**Background**

A service company prints optical discs on its own screen printers at customers' sites, and builds and repairs that equipment itself. An operator now feeds and empties each printer by hand. The company needs a pick and place carousel cell that feeds blanks to a printer and collects the printed discs. It will build 12 a year.

**Goals**

- Handle 120 mm discs to ECMA-130: 15 mm hole, 1.2 mm thick, 16 g each.
- Touch the face to be printed only inside its 33 mm stacking ring.
- Run 600 discs without attention, with room for as many printed ones.
- Feed one disc and collect one every 3 s.
- Move stacks of up to 3.5 kg, including whatever carries them.
- Let the operator change a stack by hand, without tools.
- At an emergency stop or power cut, no stack may sink and no held disc may fall.

**Constraints**

- The printer stands in front. Its feed and delivery nests are 453 mm apart between centres, side by side, and hold the disc's top face 976 mm above the floor.
- Each cell is built on a new stand to the company's printer pattern: a rear post of 150 x 200 mm and a forward arm of 150 x 150 mm, its underside 1,190 mm above the floor.
- Floor space 1,650 mm wide by 1,550 mm deep; height 1,550 mm.
- Mass up to 330 kg without discs.
- Supply: single-phase 230 V, 900 W, and air at 6 bar.
- Clean, dry indoor rooms. The line brings its own guard with a gate switch; gate and printer must be able to stop the cell.
- Field technicians carry hand tools and common spares.
- The maker is a small machining and fabrication shop. Its mill is too small for a whole welded stand, and at this volume it buys no dies or moulds.

## Design

**How to store 600 discs**

A disc takes 1.4 mm of stack with its stacking ring. One stack of 600 would be 840 mm high and weigh 9.6 kg, against 3.5 kg allowed. So I split the load. Five stacks of 150 make 750 discs; each is 210 mm high and weighs 2.4 kg, plus about 0.25 kg for an acetal spacer under it.

Five stacks in a row at 160 mm pitch are 760 mm long and need nearly as much again to shift past a pickup point. A round dial with six stations on 160 mm radius has the same pitch and is 460 mm across. I take two dials, blanks on the right and printed discs on the left. The picked station lies 30 degrees off the line between the dials. With the nests 453 mm apart, the dial axes then fall 365 mm to each side of the middle, leaving 270 mm between the rims.

Each stack stands on a 14.8 mm spindle of ground stainless steel, pressed into a 112 mm base. A 13.9 mm pilot drops into a 14 mm hole in the dial, so the operator lifts out spindle and stack together.

**Reaching the top disc**

The head could reach down the spindle, but for the last disc it would have to swallow about 300 mm of it. Instead I raise the stack. A fork slides under the spacer and a lift keeps the top disc at 976 mm, the height of the nests. The pick tool then needs a bore only 35 mm deep, and one 50 mm stroke serves dial and nest. Raised, the cups stand at 1,025 mm, 5 mm above the spindle tips.

The fork is folded from 5 mm S235. With 3.5 kg its fold sees 34 N x 94 mm / 233 mm³ = 14 MPa. The left dial has no lift; printed discs drop down their spindle.

Two heads hang on one carriage at the nests' spacing. One takes a blank while the other releases a printed disc, then both go forward. A single head would need a second horizontal axis to cross between the nests.

Three 6 mm bellows cups on a 24 mm circle touch the disc between 18 and 30 mm diameter. At 0.6 bar of vacuum they hold 3 x 28 mm² x 0.06 N/mm² = 5 N. The disc needs 0.16 N against gravity and 0.27 N sideways at 17 m/s².

**One belt module, used twice**

The pickup point and nests are 262 mm apart. At 800 mm/s, with a stop in 19 mm (17 m/s²), one traverse takes 0.38 s. A screw of 10 mm lead would have to turn at 4,800 rpm, beyond a useful stepper speed, so I use a belt. The lift gets the same module upright: two slotted 40 x 80 profiles, 790 mm long, with a 15 mm rail between them. Apart from the back plates, the brake and the stops, that means one set of parts and spares for 24 modules a year.

The estimated carriage is 5 kg, and rotor and gears add about 2.5 kg at the belt: 7.5 x 17 = 128 N. A 3 N m stepper directly on the 30-tooth pulley would add less inertia and need 5.5 x 17 = 94 N, but it gives 126 N at standstill and less at speed. Without an encoder that is too little margin. Through 30:70 gears it gives 3 x 70/30 x 0.92 / 0.0239 = 270 N peak, and I rate it at 150 N. With each motor step divided by eight, the carriage moves in steps of 0.04 mm.

The lift carries 4.5 kg of carriage and 3.5 kg of stack, or 78 N, against 200 N rated. A belt doesn't hold by itself, so that motor has a spring-applied 4 N m brake, worth 390 N at the belt. The stack hangs 226 mm to one side; with the carriage that makes about 10 N m, or 150 N sideways on each of two rail blocks 66 mm apart. Both also hang in front of the rail, which adds about 8 N m the other way. Together each block sees about 200 N, little for a 15 mm rail, whose blocks bear several kN.

Each pick cylinder has a 16 mm bore and pushes with 121 N at 6 bar. The fork's 12 mm cylinder gives 68 N.

Each loaded dial has an inertia of about 0.65 kg m². Reaching 100 degrees/s in 0.2 s takes 5.7 N m. A size 23 stepper, a 10:1 gearbox and a 24:96 gear pair are rated at 25 N m. The hub runs on two 6005 bearings.

All gears but the dials' ring gears are catalogue ones of C45. At the lift's rated 200 N the module 1 teeth carry 200 x 23.9 / 35 = 137 N, and their flanks see 190 x 2.5 x √(137 / (10 x 30) x 100 / 70) = 384 MPa; untreated C45 bears about 450. The transfer's 128 N, the most in service, gives 306 and leaves room for load factors. The lift's brake can put 267 N on them, or 267 / (10 x 1 x 0.36) = 74 MPa at the root. A dial's 5.7 N m is 79 N on its pinion, and 227 MPa on the flanks.

**Keeping 1.1 mm round a spindle**

The tool's 17 mm bore passes over the 14.8 mm spindle with 1.1 mm all round. This governs the accuracy of the whole cell. If welding pulls a dial's 190 mm wide shelf out of level by 0.5 mm, the tip 454 mm above it leans by 1.2 mm. Shelves, column flanges and arm pads are therefore cut thick, welded, then faced and reamed on the finished stand. Dowels or pilots locate the joints from the saddle to the tool. There, each pair's second pin enters a slot, so the pins' pitch may vary.

**A stand with an open front**

The base is a 10 mm plate with two front legs splayed at 45 degrees, which leaves the printer 966 mm between them at its nests. Whether it fits must be checked on its outline. Box ribs of 80 x 50 x 3 stiffen it. The plate ends behind the column's front, so two struts from the post carry the column. The beam hangs under the arm. On top, its motor would reach 1,340 + 221 = 1,561 mm, above the limit. Tie rods and clamp bars hold the hangers, and a central pin in each fixes its place.

Twelve a year rules out dies and castings. Flat steel and covers are laser-cut, with folds of one thickness inside radius. Tubes, angles and profiles are sawn stock. Located aluminium pieces are milled from 6061 with cutter radii in their inner corners. Shafts, hubs and the dials' ring gears are turned, the rings' teeth hobbed. Motors, the other gears, rails, belts, bearings, cylinders, valves, sensors and control gear are bought.

**Lines, stops and assembly**

Each head is fed by a free loop from the front hanger, and the lift by a chain of 25 mm pitch. Motors, sensors and the manifold's valves plug in. The safety relay takes in the gate and printer stops. It centres the valves, whose check plates lock the cylinders, and after 0.3 s drops the motor supply and lift brake. The ejectors have normally open valves fed ahead of the dump valve, so vacuum stays on. Each also has a check valve on the vacuum side, and a blow-off valve to release the disc.

The stand is welded, machined and coated first. Both modules are built on the bench. Then come cabinet, dials, column, beam, heads and lines. For service, a jack screw at the module's end sets the belt tension.

**Check against the brief**

- Discs: met. Contact: met by the sum, and to be tested. The cups touch from 18 to 30 mm diameter, which leaves (33 - 30) / 2 = 1.5 mm to the stacking ring, and the tool may stand 1.1 mm off centre, the disc another 0.15 mm. On a 26 mm circle they would leave only 0.5 mm. The wall from their threads to the tool's bore is 12 - 2 - 8.5 = 1.5 mm, and the bore has no countersink, which would cut into the cups' seats.
- 600 discs: met, 750 each way; the left stack sensor allows 152 a spindle.
- 3 s: to be tested. Four strokes at 330 mm/s and two traverses take 1.4 s, leaving 1.6 s for valves and vacuum. A change of stack adds about 5 s every 150 discs, which misses the 3 s once; the company must say whether its printer can wait.
- 3.5 kg: met as a load, with 78 N on a 200 N lift. With the fork under the stack, its two 8 mm guide rods see 34 x 160 / (2 x 50) = 54 MPa. Height sets a lower limit for these discs: 182 of them, or 3.2 kg with the spacer, already reach 976 mm with the lift down.
- Changing stacks by hand: met. The loose pilot leaves the dial after 11 mm, with about 3.6 kg in hand.
- Nests: met, if the nests stand less than 1 mm low, at most 2 mm high and, with the disc's play, less than 1.5 mm aside; how the printer is held there is to be worked out. Heads are 453 mm apart and the cups reach 975 mm, 1 mm into their 3 mm stroke.
- Stand pattern: met, with a post of 150 x 200 mm and an arm of 150 x 150 mm, its underside at 1,190 mm.
- The shop's own mill: not met. The welded stand must go to a larger one, to have its seats faced and reamed. Instead, dials, column and beam must be shimmed true on the welded seats, dials and column in wider screw holes, and pinned there. How far the welds pull the seats, how thick the shims and how wide the holes must then be, and how the pins' holes are reamed in place are to be worked out, and tried on the first stand.
- Size: met, at about 1,473 x 1,373 x 1,385 mm of 1,650 x 1,550 x 1,550, with door handles and tie rods.
- Mass: 280 kg estimated; to be weighed.
- Supply: 230 V and 6 bar met; 900 W to be measured, since the two supplies could deliver 1,080 W. If it is more, the drives' currents must be set lower.
- Stops: provided for except for a brake on the transfer, and to be tested; not met if a power cut also stops the compressor, since the check valves then hold the discs only for a time. The company must say whether it does; the heads would then need a catch under the disc. A power cut also sends the transfer unbraked onto its buffer: 0.8 x √(250,000 / 7.5) = 146 m/s², or 2.3 N on a disc, against about 0.5 x 5 = 2.5 N of grip. That is too close: its motor needs a brake like the lift's.
- Field repair: met in part. Motors, cylinders, valves, sensors and the catalogue gears come off with hand tools, but the bearings are pressed on. Spare shafts, idler yokes and hubs therefore come with bearings fitted, the shafts with their pulleys and the hubs with their ring gears too. These are our own parts, not common spares, and must be carried, which the company has yet to agree to.

Some weak spots stay open. A printed disc can fall about 250 mm onto an empty spacer; if trials show damage, the left dial needs a lift too. If the air supply itself fails, held discs hang on the vacuum behind the ejectors' check valves, and drop when it has leaked away; without these valves they would drop at once. A disc hangs on 0.16 / (3 x 28) = 0.002 N/mm², or 0.02 bar, but how long the cups keep that is to be tested. The steppers have no encoders, so lost steps show only at a sensor; how often the controller must look there is to be settled before release. One rail takes the 27 N m of roll if a head jams, to be checked against its rating. Gears and belts run open, so the cell may work only inside the line's guard.

The model that follows doesn't have the shimmed seats and the transfer's brake yet, and its release waits for them.

design.py (build123d, millimetres) builds the pieces and their assembly, and ends with product, the parts list, where each made piece names the folder of its shop programs. Part 1 of 5:

FILE: design.py
"""Twin-carousel disc loader: two spindle dials, a stack lift and a two-head transfer beam on a printer's stand."""

from collections import namedtuple
from functools import cache
from math import acos, asin, cos, degrees, hypot, pi, radians, sin, tan

from build123d import *


# Discs and spindles (ECMA-130 disc: 120 x 1.2, hole 15)
DISC_D, DISC_HOLE, DISC_T, DISC_PITCH = 120, 15, 1.2, 1.4
SPINDLE_D, SPINDLE_H, PILOT_D, PILOT_L = 14.8, 345, 14, 11
FOOT_D, FOOT_H, FOOT_BOSS_D = 112, 18, 22
SPACER_HUB_D, SPACER_HUB_H, SPACER_H = 36, 13, 28
STACK_DISCS = {"Low stack": 22, "Middle stack": 27, "High stack": 32}

# Dials
DIAL_X, DIAL_TOP, DIAL_D, DIAL_T = 365, 675, 460, 12
STATIONS, STATION_R, FIRST_STATION = 6, 160, 30
PICK_X = DIAL_X - STATION_R * cos(radians(FIRST_STATION))
PICK_Y = -STATION_R * sin(radians(FIRST_STATION))
INDEX_TOP, INDEX_T, INDEX_HALF, INDEX_FLAT = 596, 30, 170, 98
INDEX_BOLTS = [(x, y) for x in (-80, 80) for y in (-100, 100)]
INDEX_DOWELS = [(-80, 0), (80, 0)]
PILLARS, PILLAR_H, COVER_T = [(x, y) for x in (-118, 118) for y in (-100, 100)], 60, 1.5
DIAL_MODULE, DIAL_TEETH, DIAL_PINION_TEETH = 1.5, 96, 24
GEARMOTOR_Y = DIAL_MODULE * (DIAL_TEETH + DIAL_PINION_TEETH) / 2
GEARMOTOR_FLOOR, GEARMOTOR_PCD, GEARMOTOR_PILOT = 8, 52, 40  # size 60 planetary flange
AXLE_PCD, AXLE_FLANGE_T, AXLE_BEARINGS = 52, 8, (17, 51)
HUB_D, HUB_FOOT, HUB_FLANGE_T, HUB_SPIGOT, HUB_PCD = 80, 16, 8, 54, 67
HUB_H = DIAL_TOP - DIAL_T - INDEX_TOP - HUB_FOOT
RING_T, RING_PCD, HOME_R = 12, 96, 62
FELT_W, FELT_T = 8, 6
GEARMOTOR_SOCKET = (0, 40, -115)
RIM_POST, RIM_ARM_SCREWS = (41, -243), (123, 151)

# Stand
BASE_TOP, BASE_T, SPINE_HALF, SPINE_END = 70, 10, 156, 760
LEG_ROOT_Y, LEG_L, LEG_W, LEG_ANGLE = 296, 830, 220, 45
FEET = [(-561, -267), (561, -267), (-110, 715), (110, 715)]
RIB_W, RIB_H, RIB_X, RIB_START, RIB_END, RIB_MITRE = 80, 50, 45, 45, 685, LEG_ANGLE / 2
RIB_L = (FEET[1][0] - RIB_X) / cos(radians(LEG_ANGLE)) - RIB_START
RIB_JOINT_Y = FEET[1][1] + (FEET[1][0] - RIB_X) * tan(radians(LEG_ANGLE))
POST_W, POST_D, POST_FRONT, POST_WALL = 150, 200, 280, 4
POST_BACK = POST_FRONT + POST_D
ARM_BOTTOM, ARM_H, ARM_FRONT, CAP_T = 1190, 150, -185, 3
ARM_TOP, ARM_L = ARM_BOTTOM + ARM_H, POST_BACK - ARM_FRONT - 2 * CAP_T
COLLAR_Z, STUB_Z = 885, 598
PANEL_FRONT, PANEL_HALF, PANEL_BOTTOM, PANEL_T = 240, 510, 295, 4
PANEL_BACK_X, GROMMET_D, GROMMET_X, GROMMET_Z = (75, 430), 40, 110, 425
SHELF_T, KNEE_X, KNEE_T = 11, 60, 8
KNEE_HOLDS, PANEL_HOLDS = [(-25, -15), (-270, -15)], [(side * (DIAL_X + KNEE_X), y) for side in (-1, 1) for y in (80, 200)]
SHELF_HALF, SHELF_RAW_T, SHELF_SEAT_END, SHELF_HOLDS = 95, 15, 175, [(-80, 210), (0, 190), (80, 210)]
PAD_W, PAD_L, PAD_T, COLUMN_DOWEL_X = 130, 40, 5, 62
POST_VENT = (296, 86)
PANEL_TOP = INDEX_TOP - INDEX_T - SHELF_T
STRUT_Z, STRUT_W, STRUT_H, FLANGE_T, FLANGE_PITCH = (480, 855), 100, 60, 10, 50
CABINET_W, CABINET_H, CABINET_D, CABINET_Z, CABINET_T = 630, 626, 220, 1029, 2
RAIL_H, RAIL_D = 80, 60
CABINET_FRONT = POST_BACK + RAIL_D
CABINET_BOLT_X, CABINET_BOLT_Y = 200, (CABINET_H - RAIL_H) / 2
HARNESS_GLAND = (-290, 200)
FLOOR_GLANDS = [(x, 150) for x in (-260, *range(-212, 0, 32))]
FLOOR_SOCKETS = [(x, 100) for x in (-228, -186, -144)]  # control station, gate switch, printer
DOOR_SCREW_X, DOOR_SCREW_EDGE, DOOR_PEG_X, DOOR_LIFT = (-250, 250), 18, (-170, 170), 12
HANDLE_X, HANDLE_PITCH = (-200, 200), 100
STOP_BUTTON, MAIN_SWITCH, EARTH_STUD = (CABINET_W / 2, 200, 110), (CABINET_W / 2, -120, 150), (285, -190)
PLATE_STANDOFFS, STANDOFF_H, PLATE_T = [(x, y) for x in (-240, 240) for y in (-235, 235)], 16, 4
DRIVE_X, DRIVE_Y, DRIVE_PITCH = (-165, -55, 55, 165), 140, 140
DIN_Y, DIN_L, DIN_SCREWS = (-30, -175), 440, (-210, -70, 70, 210)
REGULATOR_Z, REGULATOR_PITCH = 660, 56
PLUG_Y, PLUG_Z, PLUG_PITCH, PLUG_FOOT = -112, 1224, 32, -17
COLUMN_PLUG, JUNCTION, JUNCTION_PITCH = (99, 350), (96, 700), 100
TERMINAL_BOX, TERMINAL_BOX_FEET = (-126, -15), [(27, -76), (27, 76)]

# Hangers
HANGER_Y, HANGER_T, HANGER_HALF, HANGER_FOOT = (-147, 106), 20, 138, 1078
HANGER_TOP = ARM_BOTTOM - PAD_T
TIE_X, TIE_L, TIE_DEPTH, CLAMP_T = 88, 220, 20, 15
LOOP_X, LOOP_CLAMP_H, LOOP_CLAMP_REACH = 127, 10, 17
ANGLE_LEG, ANGLE_T, ANGLE_HOLE = 30, 5, 19

# Belt module, for beam and column alike: x across, y along from the drive end, z from the saddle's side to the motor's
PROFILE_W, PROFILE_H, PROFILE_L, PROFILE_X = 40, 80, 790, 88
SLOT_Z, CORE_D = (20, 60), 6.8
INNER_HALF, TONGUE_ROOM, BED_ROOM = PROFILE_X - PROFILE_W / 2, 0.35, 0.5  # room for the tolerance of the profiles' width
MODULE_HALF, SKIN_T = PROFILE_X + PROFILE_W / 2, 6
BEARING_PLATE_END, TONGUE_T, BEARING_PLATE_SCREWS = 98, 10, (17, 67)
BEAM_BACK_SCREWS, COLUMN_BACK_SCREWS, STRIP_SCREWS = (166, 346, 526, 766), (176, 410, 766), (160, 548, 760)
STRIP_W = 76
DRIVE_SHAFT_Y, IDLER_Y = 55, 755
SEAT_DEPTH, BEARING_W, WAVE_H = 9, 8, 2  # bearings 6001
BEARING_Z = (TONGUE_T - SEAT_DEPTH + WAVE_H, PROFILE_H - TONGUE_T + SEAT_DEPTH - BEARING_W)
END_DOWELS = [(-40, 8), (40, 8)]
GEAR_MODULE, GEAR_TEETH, PINION_TEETH = 1, 70, 30
MOTOR_Y = DRIVE_SHAFT_Y + GEAR_MODULE * (GEAR_TEETH + PINION_TEETH) / 2
MOTOR_D, MOTOR_L, MOTOR_PITCH, MOTOR_PILOT, MOTOR_FLANGE_T = 84, 91, 69.6, 73, 5  # NEMA 34
MOTOR_POSTS, MOTOR_POST_H, MOTOR_PLATE_T = [(x, y) for x in (-50, 50) for y in (110, 186)], 34, 10
SPIGOT_D, SPIGOT_L = 10, 2
MOTOR_Z = PROFILE_H + SKIN_T + MOTOR_POST_H + MOTOR_PLATE_T
PULLEY_TEETH, PULLEY_R, BELT_W, BELT_T, BELT_Z = 30, 23.3, 16, 1.5, 40  # AT5
BELT_PITCH, GROOVES, GROOVE_W, GROOVE_DEPTH = 5, 16, 3.6, 1.3  # for AT5 teeth
BED_T, GUIDE_START, GUIDE_L, GUIDE_GRIP = 4, 105, 610, 9.7
GUIDE_SCREWS = [35 + 60 * k for k in range(10)]  # 15 mm profile rail
RUNNER_Y, RUNNER_H, RUNNER_PITCH = 33, 28, 26
SADDLE_L, SADDLE_H, SADDLE_SCREW_X, SADDLE_SCREW_Y = 130, 79, 11, (33, 58)
SADDLE_FACE = PROFILE_H - BED_T - RUNNER_H - SADDLE_H
SADDLE_GRIP, CLAMP_SCREWS, CLAMP_SCREW_Z = 36, (-33, 0, 33), 26
YOKE_FRONT, YOKE_BACK, YOKE_FOOT, YOKE_SCREWS, JACK_Z = -36, 27, 14, [(-9, -22), (9, -22)], 67
BUFFER_H, TRANSFER_BUFFER_H, STOP_BOLT, STOP_BOLT_L, STOP_DOWEL_X, STOP_PAD_T = 5, 15, (-15, 22), 110, 8, 16
BEAM_Y, BEAM_Z, COLUMN_Y, COLUMN_Z = -549, 1065, -18, 216
VALVE_Y, VALVE_PITCH, MANIFOLD_H, CHECK_PLATE_H = 284, 24, 20, 10
MANIFOLD_SCREWS, VALVE_SCREWS = [(x, y) for x in (-55, 55) for y in (-41, 41)], [(-34, 6), (34, -6)]

# Transfer carriage and pick heads: x outward from the head's axis, z from the cross plate's underside
HEAD_Y, TRANSFER_RANGE, AT_PRINTER, STROKE = -252, (-125, 342), -90, 50
CROSS_T, HEAD_W, NECK_W, HEAD_BACK_X, HEAD_BACK_H, HEAD_T = 12, 86, 56, -72, 76, 10
CROSS_Z, CROSS_HALF = BEAM_Z + SADDLE_FACE - CROSS_T, PICK_X + HEAD_BACK_X
GUSSET_T, GUSSET_FOOT_SCREWS, GUSSET_BACK_SCREWS, HEAD_TOP_SCREWS = 6, (-108, -86), (24, 52), (-14, 14)
GUSSET_FOOT_DOWELS, GUSSET_BACK_DOWELS, HEAD_BACK_HOLES = (-97, -77), (12, 38), (34, 56)
SADDLE_DOWELS, HEAD_TOP_DOWELS, TOOL_DOWEL_PCD = [(0, -33), (0, 33)], (-23, 23), 38
GUIDE_PLATE_Z, GUIDE_PLATE_T, HEAD_ROD_Y, ROD_SEAT, ROD_D = 11, 8, 30, 3, 7.99  # rods 8 h6
TOOL_D, TOOL_H, TOOL_PCD, TOOL_PORT_Z, TOOL_GALLERY_Z, PICK_PLATE_T, CUP_H = 48, 45, 32, 18, 38.5, 4, 9
CUP_PCD, TOOL_PORT_X = 24, TOOL_D / 2 - 1  # the cups seal between the disc's hole and its stacking ring
TOOL_TURN, DISC_SENSOR, EYE_PITCH, EYE_WINDOW, PICK_WINDOW = 30, (25, -30), 16, 10, 14
FLAG_X, FLAG_TOP, FLAG_T, FLAG_L, FLAG_GAP = 121, 44.5, 2, 40, 1.5
# The limits trip 22 and 35 before the buffers and stay covered up to them; a stop from 800 mm/s takes 19.
TRANSFER_SENSORS = [(1, -356), (-1, -319), (-1, 129)]  # side and y of home and both limits
FLAGS = [(FLAG_X, 0)]
SIDE_UNITS, SIDE_UNIT_D = {"Ejector": (172, (-18, 18), 80), "Vacuum filter": (226, (-30, 115), 26)}, 30  # y of the screw, ends and top from there

# Lift carriage, in the product's frame
LIFT_Z, LIFT_RANGE = 567, (-2, 298)
BLOCK_X, BLOCK_Y, BLOCK_Z, BLOCK_SPARE_HOLE = (-58, 42), (-80, -28), (590, 743), (-51, 710)
CHEEK_T, CHEEK_SCREW_Y, CHEEK_SCREW_Z = 10, -62, (604, 724)
SHIFT_Y, SHIFT_Z, SHIFT_ROD_Z, SHIFT_FRONT = -94, 681, 42, -108
FORK_PLATE_X, FORK_TOP, FORK_T, FORK_SCREWS = 72, 704, 5, [(-72, 679), (-72, 655)]
FORK_SENSOR, CORNER_BRACKET_Z = (126, -46, 607), 304
# Home ends 1 up, while the fork is still 1 under the spacers' flanges; the upper limit trips 3 after the last disc has reached the cups.
LIFT_HOME, LIFT_LIMIT, LIFT_SENSOR_Y, LIFT_SENSOR_DROP = 1, 258, -68, 13
LIFT_SENSORS = [(-1, BLOCK_Z[0] + LIFT_HOME), (1, BLOCK_Z[1] + LIFT_LIMIT)]  # end and z
# The stack sensors look at the axis of the stack under the head, from outside the 220 radius that the discs sweep.
STACK_SENSORS = [(1, 976), (-1, 935), (-1, 713)]  # side and z: top of the right stack, within the stroke of the cups
STACK_AIM, STACK_EYE, STACK_SENSOR_SIZE, STACK_SENSOR_SCREWS, STACK_KNOB_DROP = 130, 140, (24, 12, 8), (6, 18), 16

# Cable chain
LINK_PITCH, LINK_W, LINK_H, LINK_SWING = 25, 26, 20, 40
CHAIN_X, CHAIN_Y, CHAIN_Z, CHAIN_END_SCREWS = -80, -42, 555, (-16, -28)
CHAIN_DOWN, CHAIN_ROUND, CHAIN_UP, CHAIN_PLATE_T = 6, 8, 8, 4
CHAIN_PLATE_SCREWS = [(-46, 606), (-46, 622)]

# ISO 261 pitch, ISO 273 clearance, ISO 4762 head and key, ISO 4032 nut (across flats, height)
Metric = namedtuple("Metric", "pitch clear head key flats nut")
METRIC = {3: Metric(0.5, 3.4, 5.5, 2.5, 5.5, 2.4), 4: Metric(0.7, 4.5, 7, 3, 7, 3.2), 5: Metric(0.8, 5.5, 8.5, 4, 8, 4.7),
          6: Metric(1, 6.6, 10, 5, 10, 5.2), 8: Metric(1.25, 9, 13, 6, 13, 6.8), 10: Metric(1.5, 11, 16, 8, 16, 8.4),
          12: Metric(1.75, 13.5, 18, 10, 18, 10.8), 16: Metric(2, 17.5, 24, 14, 24, 14.8)}
DRILL_POINT, LEAD_IN = 140, 0.5
HOUSING_PRESS, HOUSING_SLIP, SHAFT_PRESS, PIN_PRESS = 0.02, 0.01, 0.01, 0.02  # bearing seats N7, H7 and m5; holes for m6 pins
PIN_SLOT_RUN, PIN_SLOT_PLAY = 1, 0.03  # room of a pair's second dowel, along and across its slot

UP, DOWN, RIGHT, LEFT, BACK, FRONT = (0, 0, 1), (0, 0, -1), (1, 0, 0), (-1, 0, 0), (0, 1, 0), (0, -1, 0)
SIDES = (-1, 1)
CUT = Mode.SUBTRACT


# ---------------------------------------------------------------- features

Drilling = namedtuple("Drilling", "kind d at face depth through sink seat pitch")
Flange = namedtuple("Flange", "a b height t")
PinSlot = namedtuple("PinSlot", "width at along face depth through")


def on(point, face=UP):
    """A place at the point, with z along the face's normal."""
    return Plane(origin=point, z_dir=face).location


def level(points, z):
    return [(x, y, z) for x, y in points]


def polar(d, count, start=0):
    return [(d / 2 * cos(radians(start + 360 * k / count)), d / 2 * sin(radians(start + 360 * k / count))) for k in range(count)]


def grid(xs, ys):
    return [(x, y) for x in xs for y in ys]


def both(value):
    return (-value, value)


def octagon(half, flat):
    return [(half, -flat), (half, flat), (flat, half), (-flat, half), (-half, flat), (-half, -flat), (-flat, -half), (flat, -half)]


def patch(xs, ys, mode=Mode.ADD):
    with Locations((sum(xs) / 2, sum(ys) / 2)):
        Rectangle(abs(xs[1] - xs[0]), abs(ys[1] - ys[0]), mode=mode)


def shape(corners, mode=Mode.ADD):
    area = sum(a[0] * b[1] - a[1] * b[0] for a, b in zip(corners, corners[1:] + corners[:1]))
    Polygon(*(corners if area > 0 else corners[::-1]), align=None, mode=mode)


def pierce(d, points):
    with Locations(*points):
        Circle(d / 2, mode=CUT)


def block(xs, ys, zs, mode=Mode.ADD):
    with Locations((sum(xs) / 2, sum(ys) / 2, sum(zs) / 2)):
        Box(abs(xs[1] - xs[0]), abs(ys[1] - ys[0]), abs(zs[1] - zs[0]), mode=mode)


def boss(d, start, end, at=(0, 0, 0), face=UP, mode=Mode.ADD):
    with Locations(on(at, face) * Pos(0, 0, (start + end) / 2)):
        Cylinder(d / 2, abs(end - start), mode=mode)


def hexagon(flats, start, end, mode=Mode.ADD):
    extrude(Face(Wire.make_polygon(level(polar(flats / cos(pi / 6), 6), start))), end - start, dir=UP, mode=mode)


def spun(profile):
    """The solid that a profile of (radius, z) sweeps about z."""
    return Solid.revolve(Face(Wire.make_polygon([(r, 0, z) for r, z in profile])), 360, Axis.Z)


def steps(start, *rounds, bore=False, edge=LEAD_IN):
    """(radius, z) along a stepped shaft or bore, given as (diameter, z of its end); each standing corner has a lead-in."""
    out, points = -1 if bore else 1, []
    for k, (d, end) in enumerate(rounds):
        proud = [not 0 <= n < len(rounds) or out * (d - rounds[n][0]) > 2 * edge for n in (k - 1, k + 1)]
        points += [(d / 2 - out * edge, start), (d / 2, start + edge)] if proud[0] else [(d / 2, start)]
        points += [(d / 2, end - edge), (d / 2 - out * edge, end)] if proud[1] else [(d / 2, end)]
        start = end
    return points


def turned(p, outside, inside=()):
    add(spun([*outside, *(inside[::-1] or [(0, outside[-1][1]), (0, outside[0][1])])]))
    p.outside, p.inside = outside, inside


def drill(p, kind, d, points, face, depth, through=False, sink=0, seat=None, pitch=0, tip=DRILL_POINT):
    """Holes into the face with that normal. sink: the countersink's diameter; seat: a counterbore's diameter and depth."""
    r = d / 2
    if seat:
        profile = [(seat[0] / 2, 0), (seat[0] / 2, -seat[1]), (r, -seat[1])]
    else:
        profile = [(sink / 2, 0), (r, r - sink / 2)] if sink else [(r, 0)]
    profile.append((r, -depth))
    floor = depth
    if not through and kind != "flat":
        core, further = {"tap": (r - pitch / 2, 2 * pitch), "ream": (r - 0.1, 1), "drill": (r, 0)}[kind]
        profile += [(core, -depth), (core, -depth - further)] if further else []
        floor += further + core / tan(radians(tip / 2))
    cutter = spun([(0, 0), *profile, (0, -floor)])
    add([on(point, face) * cutter for point in points], mode=CUT)
    p.holes = getattr(p, "holes", []) + [Drilling(kind, d, point, face, depth, through, sink, seat, pitch) for point in points]


def tapped(p, m, points, face, depth, through=False, pitch=None):
    drill(p, "tap", m, points, face, depth, through, pitch=pitch or METRIC[m].pitch)


def cleared(p, m, points, face, depth, counterbore=0, countersunk=False):
    seat = (round(METRIC[m].head + 1.25), counterbore) if counterbore else None
    drill(p, "drill", METRIC[m].clear, points, face, depth, True, 2.24 * m * countersunk, seat)


def reamed(p, d, points, face, depth, through=False):
    drill(p, "ream", d, points, face, depth, through, d + 2 * LEAD_IN)


def dowelled(p, d, pair, face, depth, through=False):
    """The loose side of two dowels: a reamed hole locates, and a slot that points at it clocks."""
    reamed(p, d, pair[:1], face, depth, through)
    pin_slot(p, d, pair, face, depth, through)


def pin_slot(p, d, pair, face, depth, through=False):
    """A slot with a lead-in for the second dowel of the pair, in line with the first."""
    width, along = d + PIN_SLOT_PLAY, (Vector(pair[1]) - Vector(pair[0])).normalized()
    for across, deep, taper in ((width, depth, 0), (width + 2 * LEAD_IN, LEAD_IN, 45)):
        with BuildSketch(Plane(origin=pair[1], x_dir=along, z_dir=-Vector(face)), mode=Mode.PRIVATE) as slot:
            SlotCenterToCenter(PIN_SLOT_RUN, across)
        extrude(slot.sketch, deep, taper=taper, mode=CUT)
    p.slots = getattr(p, "slots", []) + [PinSlot(width, pair[1], along, face, depth, through)]


def flange(p, a, b, height, t):
    """Folds up the sheet's edge from a to b (the sheet on its left), square, on an inside radius of one thickness."""
    along = Vector(*b) - Vector(*a)
    out = along.normalized().cross(Vector(UP))
    with BuildSketch(Plane(origin=(*a, 0), x_dir=out, z_dir=-along), mode=Mode.PRIVATE) as section:
        with BuildLine():
            CenterArc((0, 2 * t), 2 * t, -90, 90)
            Polyline((2 * t, 2 * t), (2 * t, height), (t, height), (t, 2 * t))
            CenterArc((0, 2 * t), t, -90, 90)
            Line((0, t), (0, 0))
        make_face()
    extrude(section.sketch, along.length, dir=along.normalized())
    p.flanges = getattr(p, "flanges", []) + [Flange(a, b, height, t)]


def teeth(module, count, start, end):
    """Involute spur teeth, 20 degrees, with one tooth on +x and 0.05 module of backlash."""
    pitch_r = module * count / 2
    base, tip, root = pitch_r * cos(radians(20)), pitch_r + module, pitch_r - 1.25 * module
    roll = lambda r: tan(acos(min(base / r, 1))) - acos(min(base / r, 1))
    half = lambda r: (pi / 2 - 0.05) / count + roll(pitch_r) - roll(r)
    at = lambda k, r, side: (r * cos(2 * pi * k / count + side * half(r)), r * sin(2 * pi * k / count + side * half(r)), start)
    rim = []
    for k in range(count):
        rim += [Edge.make_three_point_arc(at(k, root, -1), at(k, pitch_r, -1), at(k, tip, -1)), Edge.make_line(at(k, tip, -1), at(k, tip, 1)),
                Edge.make_three_point_arc(at(k, tip, 1), at(k, pitch_r, 1), at(k, root, 1)), Edge.make_line(at(k, root, 1), at(k + 1, root, -1))]
    extrude(Face(Wire(rim)), end - start, dir=UP)


def keyway(p, width, reach, start, end):
    """A DIN 6885 keyway in a bore, toward +x."""
    block((0, reach), both(width / 2), (start, end), CUT)
    p.keyway = (width, reach, start, end)


def key_seat(width, length, floor, z):
    """A DIN 6885 key seat in a shaft, on +x."""
    with BuildSketch(Plane(origin=(floor, 0, z), x_dir=UP, z_dir=RIGHT), mode=Mode.PRIVATE) as seat:
        SlotOverall(length, width)
    extrude(seat.sketch, width, mode=CUT)


def box_tube(p, w, h, wall, start, end):
    with BuildSketch(Plane.XY.offset(start), mode=Mode.PRIVATE) as section:
        RectangleRounded(w, h, 2 * wall)
        RectangleRounded(w - 2 * wall, h - 2 * wall, wall, mode=CUT)
    extrude(section.sketch, end - start)
    p.stock = {"type": "box", "w": w, "h": h, "wall": wall, "r": 2 * wall}


def angle_bar(p, w, h, wall, start, end):
    block((0, w), (0, wall), (start, end))
    block((0, wall), (0, h), (start, end))
    p.stock = {"type": "angle", "w": w, "h": h, "wall": wall}


def thread(p, male, d, start, end, pitch=None):
    """Lists a thread of a bought part."""
    p.threads = getattr(p, "threads", []) + [{"male": male, "d": d, "pitch": pitch or METRIC[d].pitch, "from": list(start), "to": list(end)}]


def ports(p, m, points, face, depth):
    """Tapped holes of a bought part."""
    for point in points:
        boss(m, -depth, 0, point, face, CUT)
        thread(p, False, m, point, Vector(point) - Vector(face) * depth)


def done(p, outline=None):
    """The finished solid, which carries its features for the machine programs."""
    part = p.part
    for feature in ("holes", "slots", "flanges", "outside", "inside", "keyway", "stock", "threads"):
        setattr(part, feature, getattr(p, feature, []))
    part.outline = outline and outline.sketch.face()
    part.threads = part.threads + [{"male": False, "d": h.d, "pitch": h.pitch, "from": list(h.at), "to": list(Vector(h.at) - Vector(h.face) * h.depth)}
                                   for h in part.holes if h.kind == "tap"]
    return part


# ---------------------------------------------------------------- welded stand

@cache
def make_base_plate():
    c, s = cos(radians(LEG_ANGLE)), sin(radians(LEG_ANGLE))
    toe = (SPINE_HALF + LEG_L * c, LEG_ROOT_Y - LEG_L * s)
    heel = (toe[0] - LEG_W * s, toe[1] - LEG_W * c)
    half = [(heel[0] - 690 * c, heel[1] + 690 * s), heel, toe, (SPINE_HALF, LEG_ROOT_Y), (SPINE_HALF, SPINE_END)]  # ends of legs and spine
    with BuildPart() as p:
        with BuildSketch() as flat:
            shape(half + [(-x, y) for x, y in half[::-1]])
            fillet(flat.vertices(), 15)
        extrude(amount=BASE_T)
        tapped(p, 16, level(FEET, BASE_T), UP, BASE_T, True)
    return done(p, flat)


@cache
def make_leg_rib():
    with BuildPart() as p:
        box_tube(p, RIB_W, RIB_H, 3, 0, RIB_L + RIB_W)
        split(bisect_by=Plane(origin=(0, 0, RIB_L), z_dir=(tan(radians(RIB_MITRE)), 0, -1)))
    return done(p)


@cache
def make_spine_rib():
    """Mitred to a leg rib, it carries on under the post to the rear feet."""
    with BuildPart() as p:
        box_tube(p, RIB_W, RIB_H, 3, -RIB_W, RIB_END - RIB_JOINT_Y)
        split(bisect_by=Plane(origin=(0, 0, 0), z_dir=(tan(radians(RIB_MITRE)), 0, 1)))
    return done(p)


@cache
def make_skid():
    with BuildPart() as p:
        angle_bar(p, 50, 50, 5, 0, 240)
    return done(p)


@cache
def make_post():
    with BuildPart() as p:
        box_tube(p, POST_W, POST_D, POST_WALL, 0, ARM_BOTTOM - BASE_TOP)
        tapped(p, 4, [(-POST_W / 2, y, REGULATOR_Z - BASE_TOP) for y in both(REGULATOR_PITCH / 2)], LEFT, POST_WALL, True)
        drill(p, "drill", 8, [(POST_W / 2, POST_VENT[0] - POST_FRONT - POST_D / 2, POST_VENT[1] - BASE_TOP)], RIGHT, POST_WALL, True)
    return done(p)


@cache
def make_post_collar():
    with BuildPart() as p:
        with BuildSketch() as flat:
            patch(both(POST_W / 2 + 9), (-POST_D / 2 - 80, POST_D / 2 + 30))
            fillet(flat.vertices(), 4)
            RectangleRounded(POST_W + 0.4, POST_D + 0.4, 2 * POST_WALL, mode=CUT)
        extrude(amount=KNEE_T)
    return done(p, flat)


@cache
def make_arm():
    with BuildPart() as p:
        box_tube(p, POST_W, ARM_H, POST_WALL, 0, ARM_L)
        plug = ARM_BOTTOM + ARM_H / 2 - PLUG_Z - PLUG_FOOT
        tapped(p, 4, [(POST_W / 2, plug, PLUG_Y + y - ARM_FRONT - CAP_T) for y in both(PLUG_PITCH / 2)], RIGHT, POST_WALL, True)
        for d, side in ((12.5, -1), (8, 1)):  # for the clamp bars' locating screws, and behind the pads' dowel holes
            drill(p, "drill", d, [(0, side * ARM_H / 2, y - ARM_FRONT - CAP_T) for y in HANGER_Y], (0, side, 0), POST_WALL, True)
    return done(p)


@cache
def make_arm_pad():
    """A hanger's seat. Pads, shelves and column flanges are faced and reamed on the welded stand, so that beam, dials and column stand true to each other."""
    with BuildPart() as p:
        with BuildSketch() as flat:
            RectangleRounded(PAD_W, PAD_L, 4)
        extrude(amount=PAD_T)
        reamed(p, 6, [(0, 0, PAD_T)], UP, PAD_T, True)
    return done(p, flat)


@cache
def make_arm_cap():
    with BuildPart() as p:
        with BuildSketch() as flat:
            RectangleRounded(POST_W, ARM_H, 2 * POST_WALL)
        extrude(amount=CAP_T)
    return done(p, flat)


@cache
def make_cabinet_rail():
    """Its long side, at +y, bears the cabinet; both ends are mitred."""
    end = CABINET_W / 2 - RAIL_D / 2 - CAP_T
    with BuildPart() as p:
        box_tube(p, RAIL_H, RAIL_D, 4, -CABINET_W / 2, CABINET_W / 2)
        for side in SIDES:
            split(bisect_by=Plane(origin=(0, 0, side * end), z_dir=(0, 1, -side)))
        drill(p, "drill", 11, [(0, RAIL_D / 2, z) for z in both(CABINET_BOLT_X)], BACK, 4, True)  # for rivet nuts M8
    return done(p)


@cache
def make_rail_cap():
    with BuildPart() as p:
        with BuildSketch() as flat:
            RectangleRounded(int(hypot(RAIL_D, RAIL_D)), RAIL_H, 8)
        extrude(amount=CAP_T)
    return done(p, flat)


@cache
def make_cable_stub():
    with BuildPart() as p:
        box_tube(p, POST_W - 10, 50, 3, 0, 100)
    return done(p)


@cache
def make_cross_panel():
    """A pan across the post, with its flanges to the back; x runs toward the left dial, y up from its lower edge."""
    half, low, high = PANEL_HALF - 2 * PANEL_T, 2 * PANEL_T, PANEL_TOP - PANEL_BOTTOM - 2 * PANEL_T
    with BuildPart() as p:
        with BuildSketch() as flat:
            patch(both(half), (low, high))
            with Locations(*grid(both(466), [117])):
                RectangleRounded(48, 36, 3, mode=CUT)
            with Locations(*grid(both(466), [50])):
                RectangleRounded(48, 18, 3, mode=CUT)
            with Locations((0, STRUT_Z[0] - PANEL_BOTTOM)):
                RectangleRounded(STRUT_W + 1, STRUT_H + 1, 6, mode=CUT)
            pierce(GROMMET_D, grid(both(DIAL_X), [GROMMET_Z - PANEL_BOTTOM]))  # cable ways
            pierce(METRIC[6].clear, PANEL_HOLDS)  # for the milling fixture; the outer knees cover them
        extrude(amount=PANEL_T)
        for a, b in [((2 - half, low), (half - 2, low)), ((half - 2, high), (2 - half, high)), ((half, low + 2), (half, high - 2)), ((-half, high - 2), (-half, low + 2))]:
            flange(p, a, b, POST_FRONT - PANEL_FRONT, PANEL_T)
    return done(p, flat)


@cache
def make_panel_back():
    """Closes the cross panel to a box from the post to the outer knee, so that the dial's weight doesn't twist it."""
    with BuildPart() as p:
        with BuildSketch() as flat:
            patch(PANEL_BACK_X, both((PANEL_TOP - PANEL_BOTTOM - PANEL_T) / 2))
            pierce(GROMMET_D, [(GROMMET_X, 0)])
        extrude(amount=PANEL_T)
    return done(p, flat)


@cache
def make_knee():
    with BuildPart() as p:
        with BuildSketch() as flat:
            shape([(0, 0), (-370, 0), (-370, -12), (-45, -290), (0, -300)])
            shape([(-50, -45), (-240, -45), (-50, -205)], CUT)
            fillet(flat.vertices().filter_by_position(Axis.Y, -210, -40), 15)
        extrude(amount=KNEE_T)
        cleared(p, 6, level(KNEE_HOLDS, KNEE_T), UP, KNEE_T)  # for the milling fixture, close under the shelf
    return done(p, flat)


@cache
def make_shelf():
    """Faced as far as the index plate lies on it."""
    with BuildPart() as p:
        with BuildSketch() as flat:
            patch(both(SHELF_HALF), (-135, PANEL_FRONT))
            fillet(flat.vertices().group_by(Axis.Y)[0], 10)
            pierce(70, [(0, GEARMOTOR_Y)])
            pierce(30, [(0, -HOME_R)])
        extrude(amount=SHELF_RAW_T)
        block(both(SHELF_HALF), both(SHELF_SEAT_END), (SHELF_T, SHELF_RAW_T), CUT)
        cleared(p, 6, level(SHELF_HOLDS, SHELF_RAW_T), UP, SHELF_RAW_T)  # for the milling fixture
        tapped(p, 8, level(INDEX_BOLTS, SHELF_T), UP, SHELF_T, True)
        tapped(p, 6, [(RIM_POST[0], RIM_POST[1] + y, SHELF_T) for y in RIM_ARM_SCREWS], UP, SHELF_T, True)
        dowelled(p, 8, level(INDEX_DOWELS, SHELF_T), UP, SHELF_T, True)
    return done(p, flat)


@cache
def make_column_strut():
    with BuildPart() as p:
        box_tube(p, STRUT_W, STRUT_H, 3, 0, POST_FRONT - (COLUMN_Y + PROFILE_H + SKIN_T + FLANGE_T))
    return done(p)


@cache
def make_column_flange():
    with BuildPart() as p:
        with BuildSketch() as flat:
            RectangleRounded(2 * MODULE_HALF, STRUT_H + 24, 5)
            pierce(20, [(0, 0)])  # vents the strut
        extrude(amount=FLANGE_T)
        cleared(p, 6, level(grid(both(PROFILE_X), both(FLANGE_PITCH / 2)), FLANGE_T), UP, FLANGE_T)
        reamed(p, 8 - PIN_PRESS, [(COLUMN_DOWEL_X, 0, FLANGE_T)], UP, FLANGE_T, True)
    return done(p, flat)


# ---------------------------------------------------------------- hangers

@cache
def make_hanger():
    """Straddles the beam; y = 0 bears under the arm's pad."""
    foot, crown = HANGER_FOOT - HANGER_TOP, BEAM_Z + PROFILE_H + SKIN_T + 7 - HANGER_TOP
    with BuildPart() as p:
        with BuildSketch() as outline:
            patch(both(HANGER_HALF), (foot, 0))
            patch(both(MODULE_HALF + 2), (foot, crown), CUT)
            fillet(outline.vertices().filter_by_position(Axis.Y, crown - 1, crown + 1), 7)
        extrude(amount=HANGER_T)
        tapped(p, 6, level(grid(both(MODULE_HALF + ANGLE_HOLE), [BEAM_Z + z - HANGER_TOP for z in SLOT_Z]), HANGER_T), UP, HANGER_T, True)
        tapped(p, 12, [(x, 0, HANGER_T / 2) for x in both(TIE_X)], BACK, -crown, True)
        tapped(p, 5, [(x, 0, HANGER_T / 2) for x in both(LOOP_X - LOOP_CLAMP_REACH)], BACK, 10)
        reamed(p, 6 - PIN_PRESS, [(0, 0, HANGER_T / 2)], BACK, 11)
    return done(p, outline)


@cache
def make_clamp_bar():
    """Lies flat on the arm. The tie rods' nuts take 25 N m: 10 kN each, and 200 MPa here. The middle screw only stands in a hole of the arm."""
    with BuildPart() as p:
        with BuildSketch() as flat:
            RectangleRounded(2 * TIE_X + 38, 40, 3)
            pierce(METRIC[12].clear, grid(both(TIE_X), [0]))
        extrude(amount=CLAMP_T)
        tapped(p, 12, [(0, 0, CLAMP_T)], UP, CLAMP_T, True)
    return done(p, flat)


@cache
def make_beam_angle():
    heights = [BEAM_Z + z - HANGER_FOOT for z in SLOT_Z]
    with BuildPart() as p:
        angle_bar(p, ANGLE_LEG, ANGLE_LEG, ANGLE_T, 0, 106)
        cleared(p, 6, [(ANGLE_HOLE, 0, z) for z in heights], FRONT, ANGLE_T)
        cleared(p, 6, [(0, ANGLE_HOLE, z) for z in heights], LEFT, ANGLE_T)
    return done(p)


# ---------------------------------------------------------------- cabinet: x toward the left dial, y up, z from its wall to its door

@cache
def make_cabinet_shell():
    half, high = CABINET_W / 2 - 2 * CABINET_T, CABINET_H / 2
    with BuildPart() as p:
        with BuildSketch() as flat:
            Rectangle(2 * half, CABINET_H)
            pierce(METRIC[8].clear, grid(both(CABINET_BOLT_X), both(CABINET_BOLT_Y)))
            pierce(25.5, [HARNESS_GLAND])
            pierce(METRIC[6].clear, [EARTH_STUD])
        extrude(amount=CABINET_T)
        for side in SIDES:
            flange(p, (side * half, -side * high), (side * half, side * high), CABINET_D - CABINET_T, CABINET_T)
        drill(p, "drill", 7.1, level(PLATE_STANDOFFS, 0), DOWN, CABINET_T, True)
        drill(p, "cut", 22.4, [STOP_BUTTON, MAIN_SWITCH], RIGHT, CABINET_T, True)  # IEC 60947-5-1 panel holes
    return done(p, flat)


def cabinet_end(glands, nuts):
    """Roof or floor, welded into the shell; its flange carries the door's clinch nuts."""
    half, deep = CABINET_W / 2 - CABINET_T - 0.2, CABINET_D - 4 * CABINET_T
    with BuildPart() as p:
        with BuildSketch() as flat:
            patch(both(half), (0, deep))
            chamfer(flat.vertices().group_by(Axis.Y)[0], 2)
            if glands:
                pierce(16.5, glands)
        extrude(amount=CABINET_T)
        flange(p, (half, deep), (-half, deep), 30, CABINET_T)
        drill(p, "drill", 6.4, [(x, deep + 2 * CABINET_T, DOOR_SCREW_EDGE) for x in nuts], BACK, CABINET_T, True)
    return done(p, flat)


@cache
def make_cabinet_roof():
    return cabinet_end([], DOOR_SCREW_X + DOOR_PEG_X)


@cache
def make_cabinet_floor():
    return cabinet_end(FLOOR_GLANDS + FLOOR_SOCKETS, DOOR_SCREW_X)


DOOR_SCREWS, HANDLE_SCREWS = grid(DOOR_SCREW_X, both(CABINET_H / 2 - DOOR_SCREW_EDGE)), grid(HANDLE_X, both(HANDLE_PITCH / 2))


@cache
def make_cabinet_door():
    """A vented cover on four screws. With these out it hangs by two keyholes on the roof's pegs, until it is lifted off by its handles."""
    with BuildPart() as p:
        with BuildSketch() as flat:
            RectangleRounded(CABINET_W, CABINET_H, 3)
            pierce(6, DOOR_SCREWS)
            pierce(METRIC[5].clear, HANDLE_SCREWS)
            pierce(14.5, grid(DOOR_PEG_X, [CABINET_H / 2 - DOOR_SCREW_EDGE - DOOR_LIFT]))
            with Locations(*grid(DOOR_PEG_X, [CABINET_H / 2 - DOOR_SCREW_EDGE - DOOR_LIFT / 2 - 0.25])):
                SlotCenterToCenter(DOOR_LIFT, 8.5, rotation=90, mode=CUT)
            pierce(METRIC[6].clear, [EARTH_STUD])
            with Locations((0, 230), (0, -230)), GridLocations(110, 12, 2, 5):
                SlotOverall(90, 4, mode=CUT)
        extrude(amount=CABINET_T)
    return done(p, flat)


@cache
def make_mounting_plate():
    with BuildPart() as p:
        with BuildSketch() as flat:
            RectangleRounded(510, 500, 5)
            pierce(6, PLATE_STANDOFFS)
        extrude(amount=PLATE_T)
        tapped(p, 4, level(grid(DRIVE_X, [DRIVE_Y + y for y in both(DRIVE_PITCH / 2)]) + grid(DIN_SCREWS, DIN_Y), PLATE_T), UP, PLATE_T, True)
    return done(p, flat)


# ---------------------------------------------------------------- belt module

def profile_section():
    """Outline and hollow of the 40 x 80 profile with six 8 mm slots."""
    w, h = PROFILE_W / 2, PROFILE_H / 2
    flank = [(4.1, 0), (4.1, 4), (10, 4), (10, 7), (4.5, 12.5)]
    slot = [(-a, depth) for a, depth in flank] + flank[::-1]
    corner = [(w - 2 + 2 * cos(radians(a)), h - 2 + 2 * sin(radians(a))) for a in (0, 30, 60, 90)]
    half = [(x, -y) for x, y in corner[::-1]] + [(w - depth, z - h + a) for z in SLOT_Z for a, depth in slot] + corner + [(-a, h - depth) for a, depth in slot]
    hollow = [(5, -13), (11, -7.5), (17, -7.5), (17, 7.5), (11, 7.5), (5, 13)]
    return half + [(-x, -y) for x, y in half], hollow + [(-x, -y) for x, y in hollow]


@cache
def make_profile():
    outline, hollow = profile_section()
    cores = [(0, z - PROFILE_H / 2) for z in SLOT_Z]
    with BuildPart() as p:
        with BuildSketch():
            shape(outline)
            shape(hollow, CUT)
            pierce(CORE_D, cores)
        extrude(amount=PROFILE_L)
        p.stock = {"type": "polygon", "outline": outline, "holes": [hollow, *([(x, y + middle) for x, y in polar(CORE_D, 24)] for _, middle in cores)]}
        tapped(p, 8, level(cores, 0), DOWN, 22)
        tapped(p, 8, level(cores, PROFILE_L), UP, 22)
    return done(p)


@cache
def make_bearing_plate():
    """Carries one bearing of the drive shaft; its tongue guides the profiles to their screws. Both plates are dowelled to the end plate, which keeps their seats in line."""
    top = SKIN_T + TONGUE_T
    with BuildPart() as p:
        with BuildSketch() as outline:
            patch(both(MODULE_HALF), (-SKIN_T, BEARING_PLATE_END))
        extrude(amount=SKIN_T)
        block(both(INNER_HALF - TONGUE_ROOM), (0.2, BEARING_PLATE_END), (SKIN_T, top))
        drill(p, "drill", 22, [(0, DRIVE_SHAFT_Y, top)], UP, top, True)
        drill(p, "flat", 28 + HOUSING_SLIP, [(0, DRIVE_SHAFT_Y, top)], UP, SEAT_DEPTH, sink=28 + 2 * LEAD_IN)  # for bearing 6001, which slides in by hand
        reamed(p, 6 - PIN_PRESS, level(END_DOWELS, top), UP, 9)
        cleared(p, 6, level(grid(both(PROFILE_X), BEARING_PLATE_SCREWS), 0), DOWN, SKIN_T, countersunk=True)
        reamed(p, 6 - PIN_PRESS, [(x, BEARING_PLATE_END, top / 2) for x in both(STOP_DOWEL_X)], BACK, 11)
    return done(p, outline)


def back_plate(screws, passes=(), taps=(), dowels=()):
    """Closes the motor's side of a module and carries rail, yoke and motor posts. Its milled end butts on the bearing plate, which sets the gears' centres."""
    with BuildPart() as p:
        with BuildSketch() as flat:
            patch(both(MODULE_HALF), (BEARING_PLATE_END, PROFILE_L))
            with Locations(*[(x, IDLER_Y + y) for x, y in YOKE_SCREWS]):
                SlotCenterToCenter(10, METRIC[6].clear, rotation=90, mode=CUT)
            if passes:
                pierce(7, grid(both(PROFILE_X), passes))
        extrude(amount=SKIN_T)
        cleared(p, 6, level(grid(both(PROFILE_X), screws), SKIN_T), UP, SKIN_T, countersunk=True)
        drill(p, "ream", SPIGOT_D, level(MOTOR_POSTS, 0), DOWN, SKIN_T, True, sink=2.24 * 6)
        if dowels:
            reamed(p, 8, level(dowels, SKIN_T), UP, SKIN_T, True)
        tapped(p, 4, level([(0, GUIDE_START + y) for y in GUIDE_SCREWS] + list(taps), SKIN_T), UP, SKIN_T, True)
    return done(p, flat)


FLANGE_SCREWS = [z + dz - COLUMN_Z for z in STRUT_Z for dz in both(FLANGE_PITCH / 2)]
TERMINAL_BOX_SCREWS = [(TERMINAL_BOX[0] + x, TERMINAL_BOX[1] + y) for x, y in TERMINAL_BOX_FEET]
COLUMN_TAPS = [(COLUMN_PLUG[0] + PLUG_FOOT, COLUMN_PLUG[1] + z) for z in both(PLUG_PITCH / 2)] + [(JUNCTION[0], JUNCTION[1] + z) for z in both(JUNCTION_PITCH / 2)]


@cache
def make_beam_back():
    return back_plate(BEAM_BACK_SCREWS, taps=[(x, VALVE_Y + y) for x, y in MANIFOLD_SCREWS] + [(x, y - BEAM_Y) for x, y in TERMINAL_BOX_SCREWS])


@cache
def make_column_back():
    return back_plate(COLUMN_BACK_SCREWS, FLANGE_SCREWS, [(-x, z - COLUMN_Z) for x, z in COLUMN_TAPS], [(-COLUMN_DOWEL_X, z - COLUMN_Z) for z in STRUT_Z])


@cache
def make_cover_strip():
    with BuildPart() as p:
        with BuildSketch() as flat:
            patch((PROFILE_W / 2 - STRIP_W, PROFILE_W / 2), (BEARING_PLATE_END + 0.5, PROFILE_L))
            pierce(METRIC[6].clear, grid([0], STRIP_SCREWS))
        extrude(amount=SKIN_T)
    return done(p, flat)


END_SCREWS = grid(both(PROFILE_X), SLOT_Z)


@cache
def make_drive_end_plate():
    pad = (TONGUE_T + 0.5, PROFILE_H - TONGUE_T - 0.5)
    with BuildPart() as p:
        with BuildSketch() as outline:
            patch(both(MODULE_HALF), (0.2, PROFILE_H - 0.2))
        extrude(amount=SKIN_T)
        block(both(64), pad, (-STOP_PAD_T, 0))  # pad for the stop bolt and the dowels
        cleared(p, 8, level(END_SCREWS, SKIN_T), UP, SKIN_T)
        front, back = ([(x, y, -z) for x, z in END_DOWELS] for y in pad)
        reamed(p, 6, front[:1], FRONT, pad[1] - pad[0], True)
        pin_slot(p, 6, front, FRONT, 9)
        pin_slot(p, 6, back, BACK, 9)
        tapped(p, 10, level([STOP_BOLT], -STOP_PAD_T), DOWN, SKIN_T + STOP_PAD_T, True)
    return done(p, outline)


@cache
def make_idler_end_plate():
    with BuildPart() as p:
        with BuildSketch() as flat:
            patch(both(MODULE_HALF), (0, PROFILE_H))
            pierce(METRIC[8].clear, END_SCREWS)
            pierce(METRIC[6].clear, [(0, JACK_Z)])
        extrude(amount=SKIN_T)
    return done(p, flat)


@cache
def make_rail_bed():
    """An angle that stiffens the back plate under the rail; its corner lies against the right profile."""
    with BuildPart() as p:
        angle_bar(p, 120, 75, BED_T, 0, GUIDE_L)
        cleared(p, 4, [(INNER_HALF - BED_ROOM, 0, z) for z in GUIDE_SCREWS], FRONT, BED_T)
    return done(p)


RUNNER_SCREWS = grid(both(RUNNER_PITCH / 2), both(RUNNER_PITCH / 2))
SADDLE_RUNNER_SCREWS = [(x, y + middle) for middle in both(RUNNER_Y) for x, y in RUNNER_SCREWS]
GROOVE_ENDS = [(GROOVE_DEPTH - PULLEY_R, BELT_PITCH * (k - (GROOVES - 1) / 2), BELT_Z - BELT_W / 2 - SADDLE_FACE) for k in range(GROOVES)]


@cache
def make_saddle():
    """Rides on both runner blocks and reaches out through the slot; z = 0 carries the load. Eight teeth of each belt end lie in its grooves."""
    with BuildPart() as p:
        with BuildSketch() as outline:
            patch((-PULLEY_R, 20), both(SADDLE_L / 2))
        extrude(amount=SADDLE_H)
        with BuildSketch(Plane.YZ.offset(-PULLEY_R)):
            with Locations(*[(y, z + BELT_W) for _, y, z in GROOVE_ENDS]):
                SlotCenterToCenter(2 * BELT_W, GROOVE_W, rotation=90)
        extrude(amount=GROOVE_DEPTH, mode=CUT)
        cleared(p, 4, level(SADDLE_RUNNER_SCREWS, SADDLE_H), UP, SADDLE_GRIP)
        drill(p, "flat", 8, level(SADDLE_RUNNER_SCREWS, 0), DOWN, SADDLE_H - SADDLE_GRIP)
        tapped(p, 6, level(grid(both(SADDLE_SCREW_X), (-SADDLE_SCREW_Y[0], *SADDLE_SCREW_Y)), 0), DOWN, 15)
        tapped(p, 5, [(-PULLEY_R, y, CLAMP_SCREW_Z - SADDLE_FACE) for y in CLAMP_SCREWS], LEFT, 12)
        tapped(p, 6, [(STOP_BOLT[0], -SADDLE_L / 2, STOP_BOLT[1] - SADDLE_FACE)], FRONT, 10)
        dowelled(p, 6, level(SADDLE_DOWELS, 0), DOWN, 10)
    return done(p, outline)


@cache
def make_belt_clamp():
    """A strap: its heel stands on the saddle and its toe, at +y, keeps the belt's teeth in the grooves."""
    with BuildPart() as p:
        with BuildSketch() as outline:
            patch(both(42), (-10, BELT_Z + BELT_W / 2 - CLAMP_SCREW_Z))
        extrude(amount=6)
        block(both(42), (-10, 5), (6, 6 + BELT_T))
        cleared(p, 5, [(x, 0, 6 + BELT_T) for x in CLAMP_SCREWS], UP, 6 + BELT_T)
    return done(p, outline)


KEY_SEATS = [(5, 22, 4, 46), (4, 18, 3.5, 99)]  # width, length, floor, middle
MOTOR_KEY_SEAT = (*KEY_SEATS[1][:3], -19)
SHAFT_SEATS = [(12 + SHAFT_PRESS, -5, BEARING_Z[0] + BEARING_W), (12 + SHAFT_PRESS, BEARING_Z[1], PROFILE_H), (11.98, PROFILE_H, 112)]  # for bearings 6001 and the gear
DRIVE_GEAR, MOTOR_PINION = (GEAR_MODULE, GEAR_TEETH, 10, 20), (GEAR_MODULE, PINION_TEETH, 0, 10)  # catalogue gears


@cache
def make_drive_shaft():
    with BuildPart() as p:
        front, rear, gear = SHAFT_SEATS
        turned(p, steps(front[1], front[::2], (16, 29), (13.98, rear[1]), rear[::2], gear[::2]))
        for seat in KEY_SEATS:
            key_seat(*seat)
    return done(p)


@cache
def make_drive_gear():
    with BuildPart() as p:
        teeth(*DRIVE_GEAR)
        boss(40, 10, 20, mode=CUT)
        turned(p, steps(0, (50, 10), (60, 20))[:-2] + [(30, 20)], steps(0, (12, 20), bore=True))
        keyway(p, 4, 7.8, 0, 20)
        tapped(p, 5, [(0, 25, 5)], BACK, 20, True)
    return done(p)


@cache
def make_motor_pinion():
    with BuildPart() as p:
        teeth(*MOTOR_PINION)
        boss(20, 0, 10, mode=CUT)
        turned(p, [(12.5, 0)] + steps(0, (25, 20))[2:], steps(0, (12, 20), bore=True))
        keyway(p, 4, 7.8, 0, 20)
        tapped(p, 5, [(0, 12.5, 15)], BACK, 8, True)
    return done(p)


MOTOR_SCREWS = grid(both(MOTOR_PITCH / 2), both(MOTOR_PITCH / 2))

@cache
def make_motor_plate():
    with BuildPart() as p:
        with BuildSketch() as outline:
            patch(both(59), (-48, 96))
            chamfer(outline.vertices().group_by(Axis.Y)[0], 10)
        extrude(amount=MOTOR_PLATE_T)
        drill(p, "flat", MOTOR_PILOT, [(0, 0, 0)], DOWN, MOTOR_PLATE_T, True, MOTOR_PILOT + 2 * LEAD_IN)
        tapped(p, 5, level(MOTOR_SCREWS, 0), DOWN, MOTOR_PLATE_T, True)
        drill(p, "drill", METRIC[6].clear, [(x, y - MOTOR_Y, 0) for x, y in MOTOR_POSTS], DOWN, MOTOR_PLATE_T, True, seat=(SPIGOT_D, SPIGOT_L + 0.5))
    return done(p, outline)


@cache
def make_motor_post():
    """A spigot at each end locates the motor plate on the back plate."""
    top = MOTOR_POST_H + SPIGOT_L
    with BuildPart() as p:
        turned(p, steps(-SPIGOT_L, (SPIGOT_D - 0.03, 0), (18, MOTOR_POST_H), (SPIGOT_D - 0.03, top), edge=0.4))
        tapped(p, 6, [(0, 0, top)], UP, 14)
        tapped(p, 6, [(0, 0, -SPIGOT_L)], DOWN, 14)
    return done(p)


@cache
def make_idler_yoke():
    """Drawn on its side: x along the module from the idler's axis, y as the module's z."""
    with BuildPart() as p:
        with BuildSketch(Plane.XY.offset(-16)) as outline:
            patch((YOKE_FRONT, YOKE_BACK), (YOKE_FOOT, PROFILE_H))
            patch((YOKE_FRONT + 8, YOKE_BACK), (BELT_Z - 14.05, BELT_Z + 14.05), CUT)
            fillet(outline.vertices().group_by(Axis.X)[1], 6.5)
            chamfer(outline.vertices().group_by(Axis.X)[-1], 1)
        extrude(amount=32)
        reamed(p, 12 - PIN_PRESS, [(0, YOKE_FOOT, 0)], FRONT, PROFILE_H - YOKE_FOOT, True)
        tapped(p, 6, [(y, PROFILE_H, x) for x, y in YOKE_SCREWS], BACK, 13)
        tapped(p, 6, [(YOKE_BACK, JACK_Z, 0)], RIGHT, 15)
        tapped(p, 6, [(YOKE_FRONT, BELT_Z, 0)], LEFT, 8, True)
    return done(p, outline)


IDLER_GROOVE = (2 * PULLEY_R, -9, 9)


@cache
def make_idler_pulley():
    with BuildPart() as p:  # the belt's teeth run on its plain rim
        turned(p, steps(-11, (52, 11), edge=0.3), steps(-11, (28 - HOUSING_PRESS, -2), (24, 2), (28 - HOUSING_PRESS, 11), bore=True, edge=0.3))  # for bearings 6001
        d, start, end = IDLER_GROOVE
        add(spun([(d / 2, start), (d, start), (d, end), (d / 2, end)]), mode=CUT)
    return done(p)


@cache
def make_idler_spacer():
    with BuildPart() as p:
        turned(p, steps(0, (16, 4), edge=0.3), steps(0, (12.2, 4), bore=True, edge=0.3))
    return done(p)


# ---------------------------------------------------------------- transfer carriage and pick heads

@cache
def make_cross_plate():
    with BuildPart() as p:
        with BuildSketch() as outline:
            half = [(30, -HEAD_W / 2), (100, -NECK_W / 2), (CROSS_HALF, -NECK_W / 2), (CROSS_HALF, NECK_W / 2), (100, NECK_W / 2), (30, HEAD_W / 2)]
            shape(half + [(-x, -y) for x, y in half])
            fillet(outline.vertices().filter_by_position(Axis.X, -101, 101), 20)
        extrude(amount=CROSS_T)
        cleared(p, 6, level(grid(both(SADDLE_SCREW_X), both(SADDLE_SCREW_Y[0])), 0), DOWN, CROSS_T, counterbore=6.5)
        tapped(p, 6, level(FLAGS, CROSS_T), UP, CROSS_T, True)
        reamed(p, 6 - PIN_PRESS, level(SADDLE_DOWELS, CROSS_T), UP, CROSS_T, True)
        for side in SIDES:
            tapped(p, 5, [(end * (PICK_X + x), side * NECK_W / 2, CROSS_T / 2) for end in SIDES for x in GUSSET_FOOT_SCREWS], (0, side, 0), 12)
            reamed(p, 4 - PIN_PRESS, [(end * (PICK_X + x), side * NECK_W / 2, CROSS_T / 2) for end in SIDES for x in GUSSET_FOOT_DOWELS], (0, side, 0), 11)
    return done(p, outline)


GUSSET_SCREWS = [(x, CROSS_T / 2) for x in GUSSET_FOOT_SCREWS] + [(HEAD_BACK_X + HEAD_T / 2, z) for z in GUSSET_BACK_SCREWS]
GUSSET_DOWELS = [(x, CROSS_T / 2) for x in GUSSET_FOOT_DOWELS] + [(HEAD_BACK_X + HEAD_T / 2, z) for z in GUSSET_BACK_DOWELS]


@cache
def make_head_gusset():
    edge = HEAD_BACK_X + HEAD_T + 3
    with BuildPart() as p:
        with BuildSketch() as outline:
            shape([(-118, -2), (edge, -2), (edge, HEAD_BACK_H), (HEAD_BACK_X + 2, HEAD_BACK_H), (-118, CROSS_T + 2)])
        extrude(amount=GUSSET_T)
        cleared(p, 5, level(GUSSET_SCREWS, GUSSET_T), UP, GUSSET_T)
        for pair in (GUSSET_DOWELS[:2], GUSSET_DOWELS[2:]):
            dowelled(p, 4, level(pair, GUSSET_T), UP, GUSSET_T, True)
        drill(p, "drill", 12, [(-86, 30, GUSSET_T)], UP, GUSSET_T, True)
    return done(p, outline)


@cache
def make_limit_flag():
    """Under the foot screws of the left head's rear gusset; its long steel lip trips both limits."""
    middle, top, screws = FLAG_X - PICK_X, FLAG_TOP - 2 * FLAG_T, GUSSET_SCREWS[:2]
    with BuildPart() as p:
        with BuildSketch() as flat:
            patch((screws[0][0] - 8, screws[1][0] + 8), (-1, CROSS_T + 1))
            patch((middle - 6, middle + 6), (0, top))
            pierce(METRIC[5].clear, screws)
        extrude(amount=FLAG_T)
        flange(p, (middle + 6, top), (middle - 6, top), FLAG_L, FLAG_T)
    return done(p, flat)


@cache
def make_head_back():
    with BuildPart() as p:
        with BuildSketch() as outline:
            patch(both(NECK_W / 2), (0, HEAD_BACK_H))
        extrude(amount=HEAD_T)
        tapped(p, 5, [(x, HEAD_BACK_H, HEAD_T / 2) for x in HEAD_TOP_SCREWS], BACK, 12)
        reamed(p, 4 - PIN_PRESS, [(x, HEAD_BACK_H, HEAD_T / 2) for x in HEAD_TOP_DOWELS], BACK, 11)
        tapped(p, 5, [(0, y, HEAD_T) for y in HEAD_BACK_HOLES], UP, HEAD_T, True)  # spare
        for side in SIDES:
            tapped(p, 5, [(side * NECK_W / 2, y, HEAD_T / 2) for y in GUSSET_BACK_SCREWS], (side, 0, 0), 12)
            reamed(p, 4 - PIN_PRESS, [(side * NECK_W / 2, y, HEAD_T / 2) for y in GUSSET_BACK_DOWELS], (side, 0, 0), 11)
    return done(p, outline)


@cache
def make_cylinder_plate():
    with BuildPart() as p:
        with BuildSketch() as outline:
            half = [(HEAD_BACK_X, NECK_W / 2), (-50, NECK_W / 2), (-20, HEAD_W / 2), (15, HEAD_W / 2)]
            shape(half + [(x, -y) for x, y in half[::-1]])
            fillet(outline.vertices().filter_by_position(Axis.X, -51, -19), 10)
            chamfer(outline.vertices().group_by(Axis.X)[-1], 4)
        extrude(amount=HEAD_T)
        tapped(p, 16, [(0, 0, HEAD_T)], UP, HEAD_T, True, pitch=1.5)  # ISO 6432 nose
        reamed(p, 12, [(0, y, HEAD_T) for y in both(HEAD_ROD_Y)], UP, HEAD_T, True)
        cleared(p, 5, [(HEAD_BACK_X + HEAD_T / 2, y, HEAD_T) for y in HEAD_TOP_SCREWS], UP, HEAD_T)
        dowelled(p, 4, [(HEAD_BACK_X + HEAD_T / 2, y, HEAD_T) for y in HEAD_TOP_DOWELS], UP, HEAD_T, True)
    return done(p, outline)


@cache
def make_guide_bush():
    with BuildPart() as p:
        turned(p, steps(-HEAD_T, (12.05, 0), (15, 14), edge=0.4), steps(-HEAD_T, (8.1, 14), bore=True, edge=0.3))  # the bore closes 0.03 when pressed in
    return done(p)


TOOL_SCREWS, TOOL_DOWELS, CUPS = polar(TOOL_PCD, 3, 60), polar(TOOL_DOWEL_PCD, 2, 90), polar(CUP_PCD, 3)
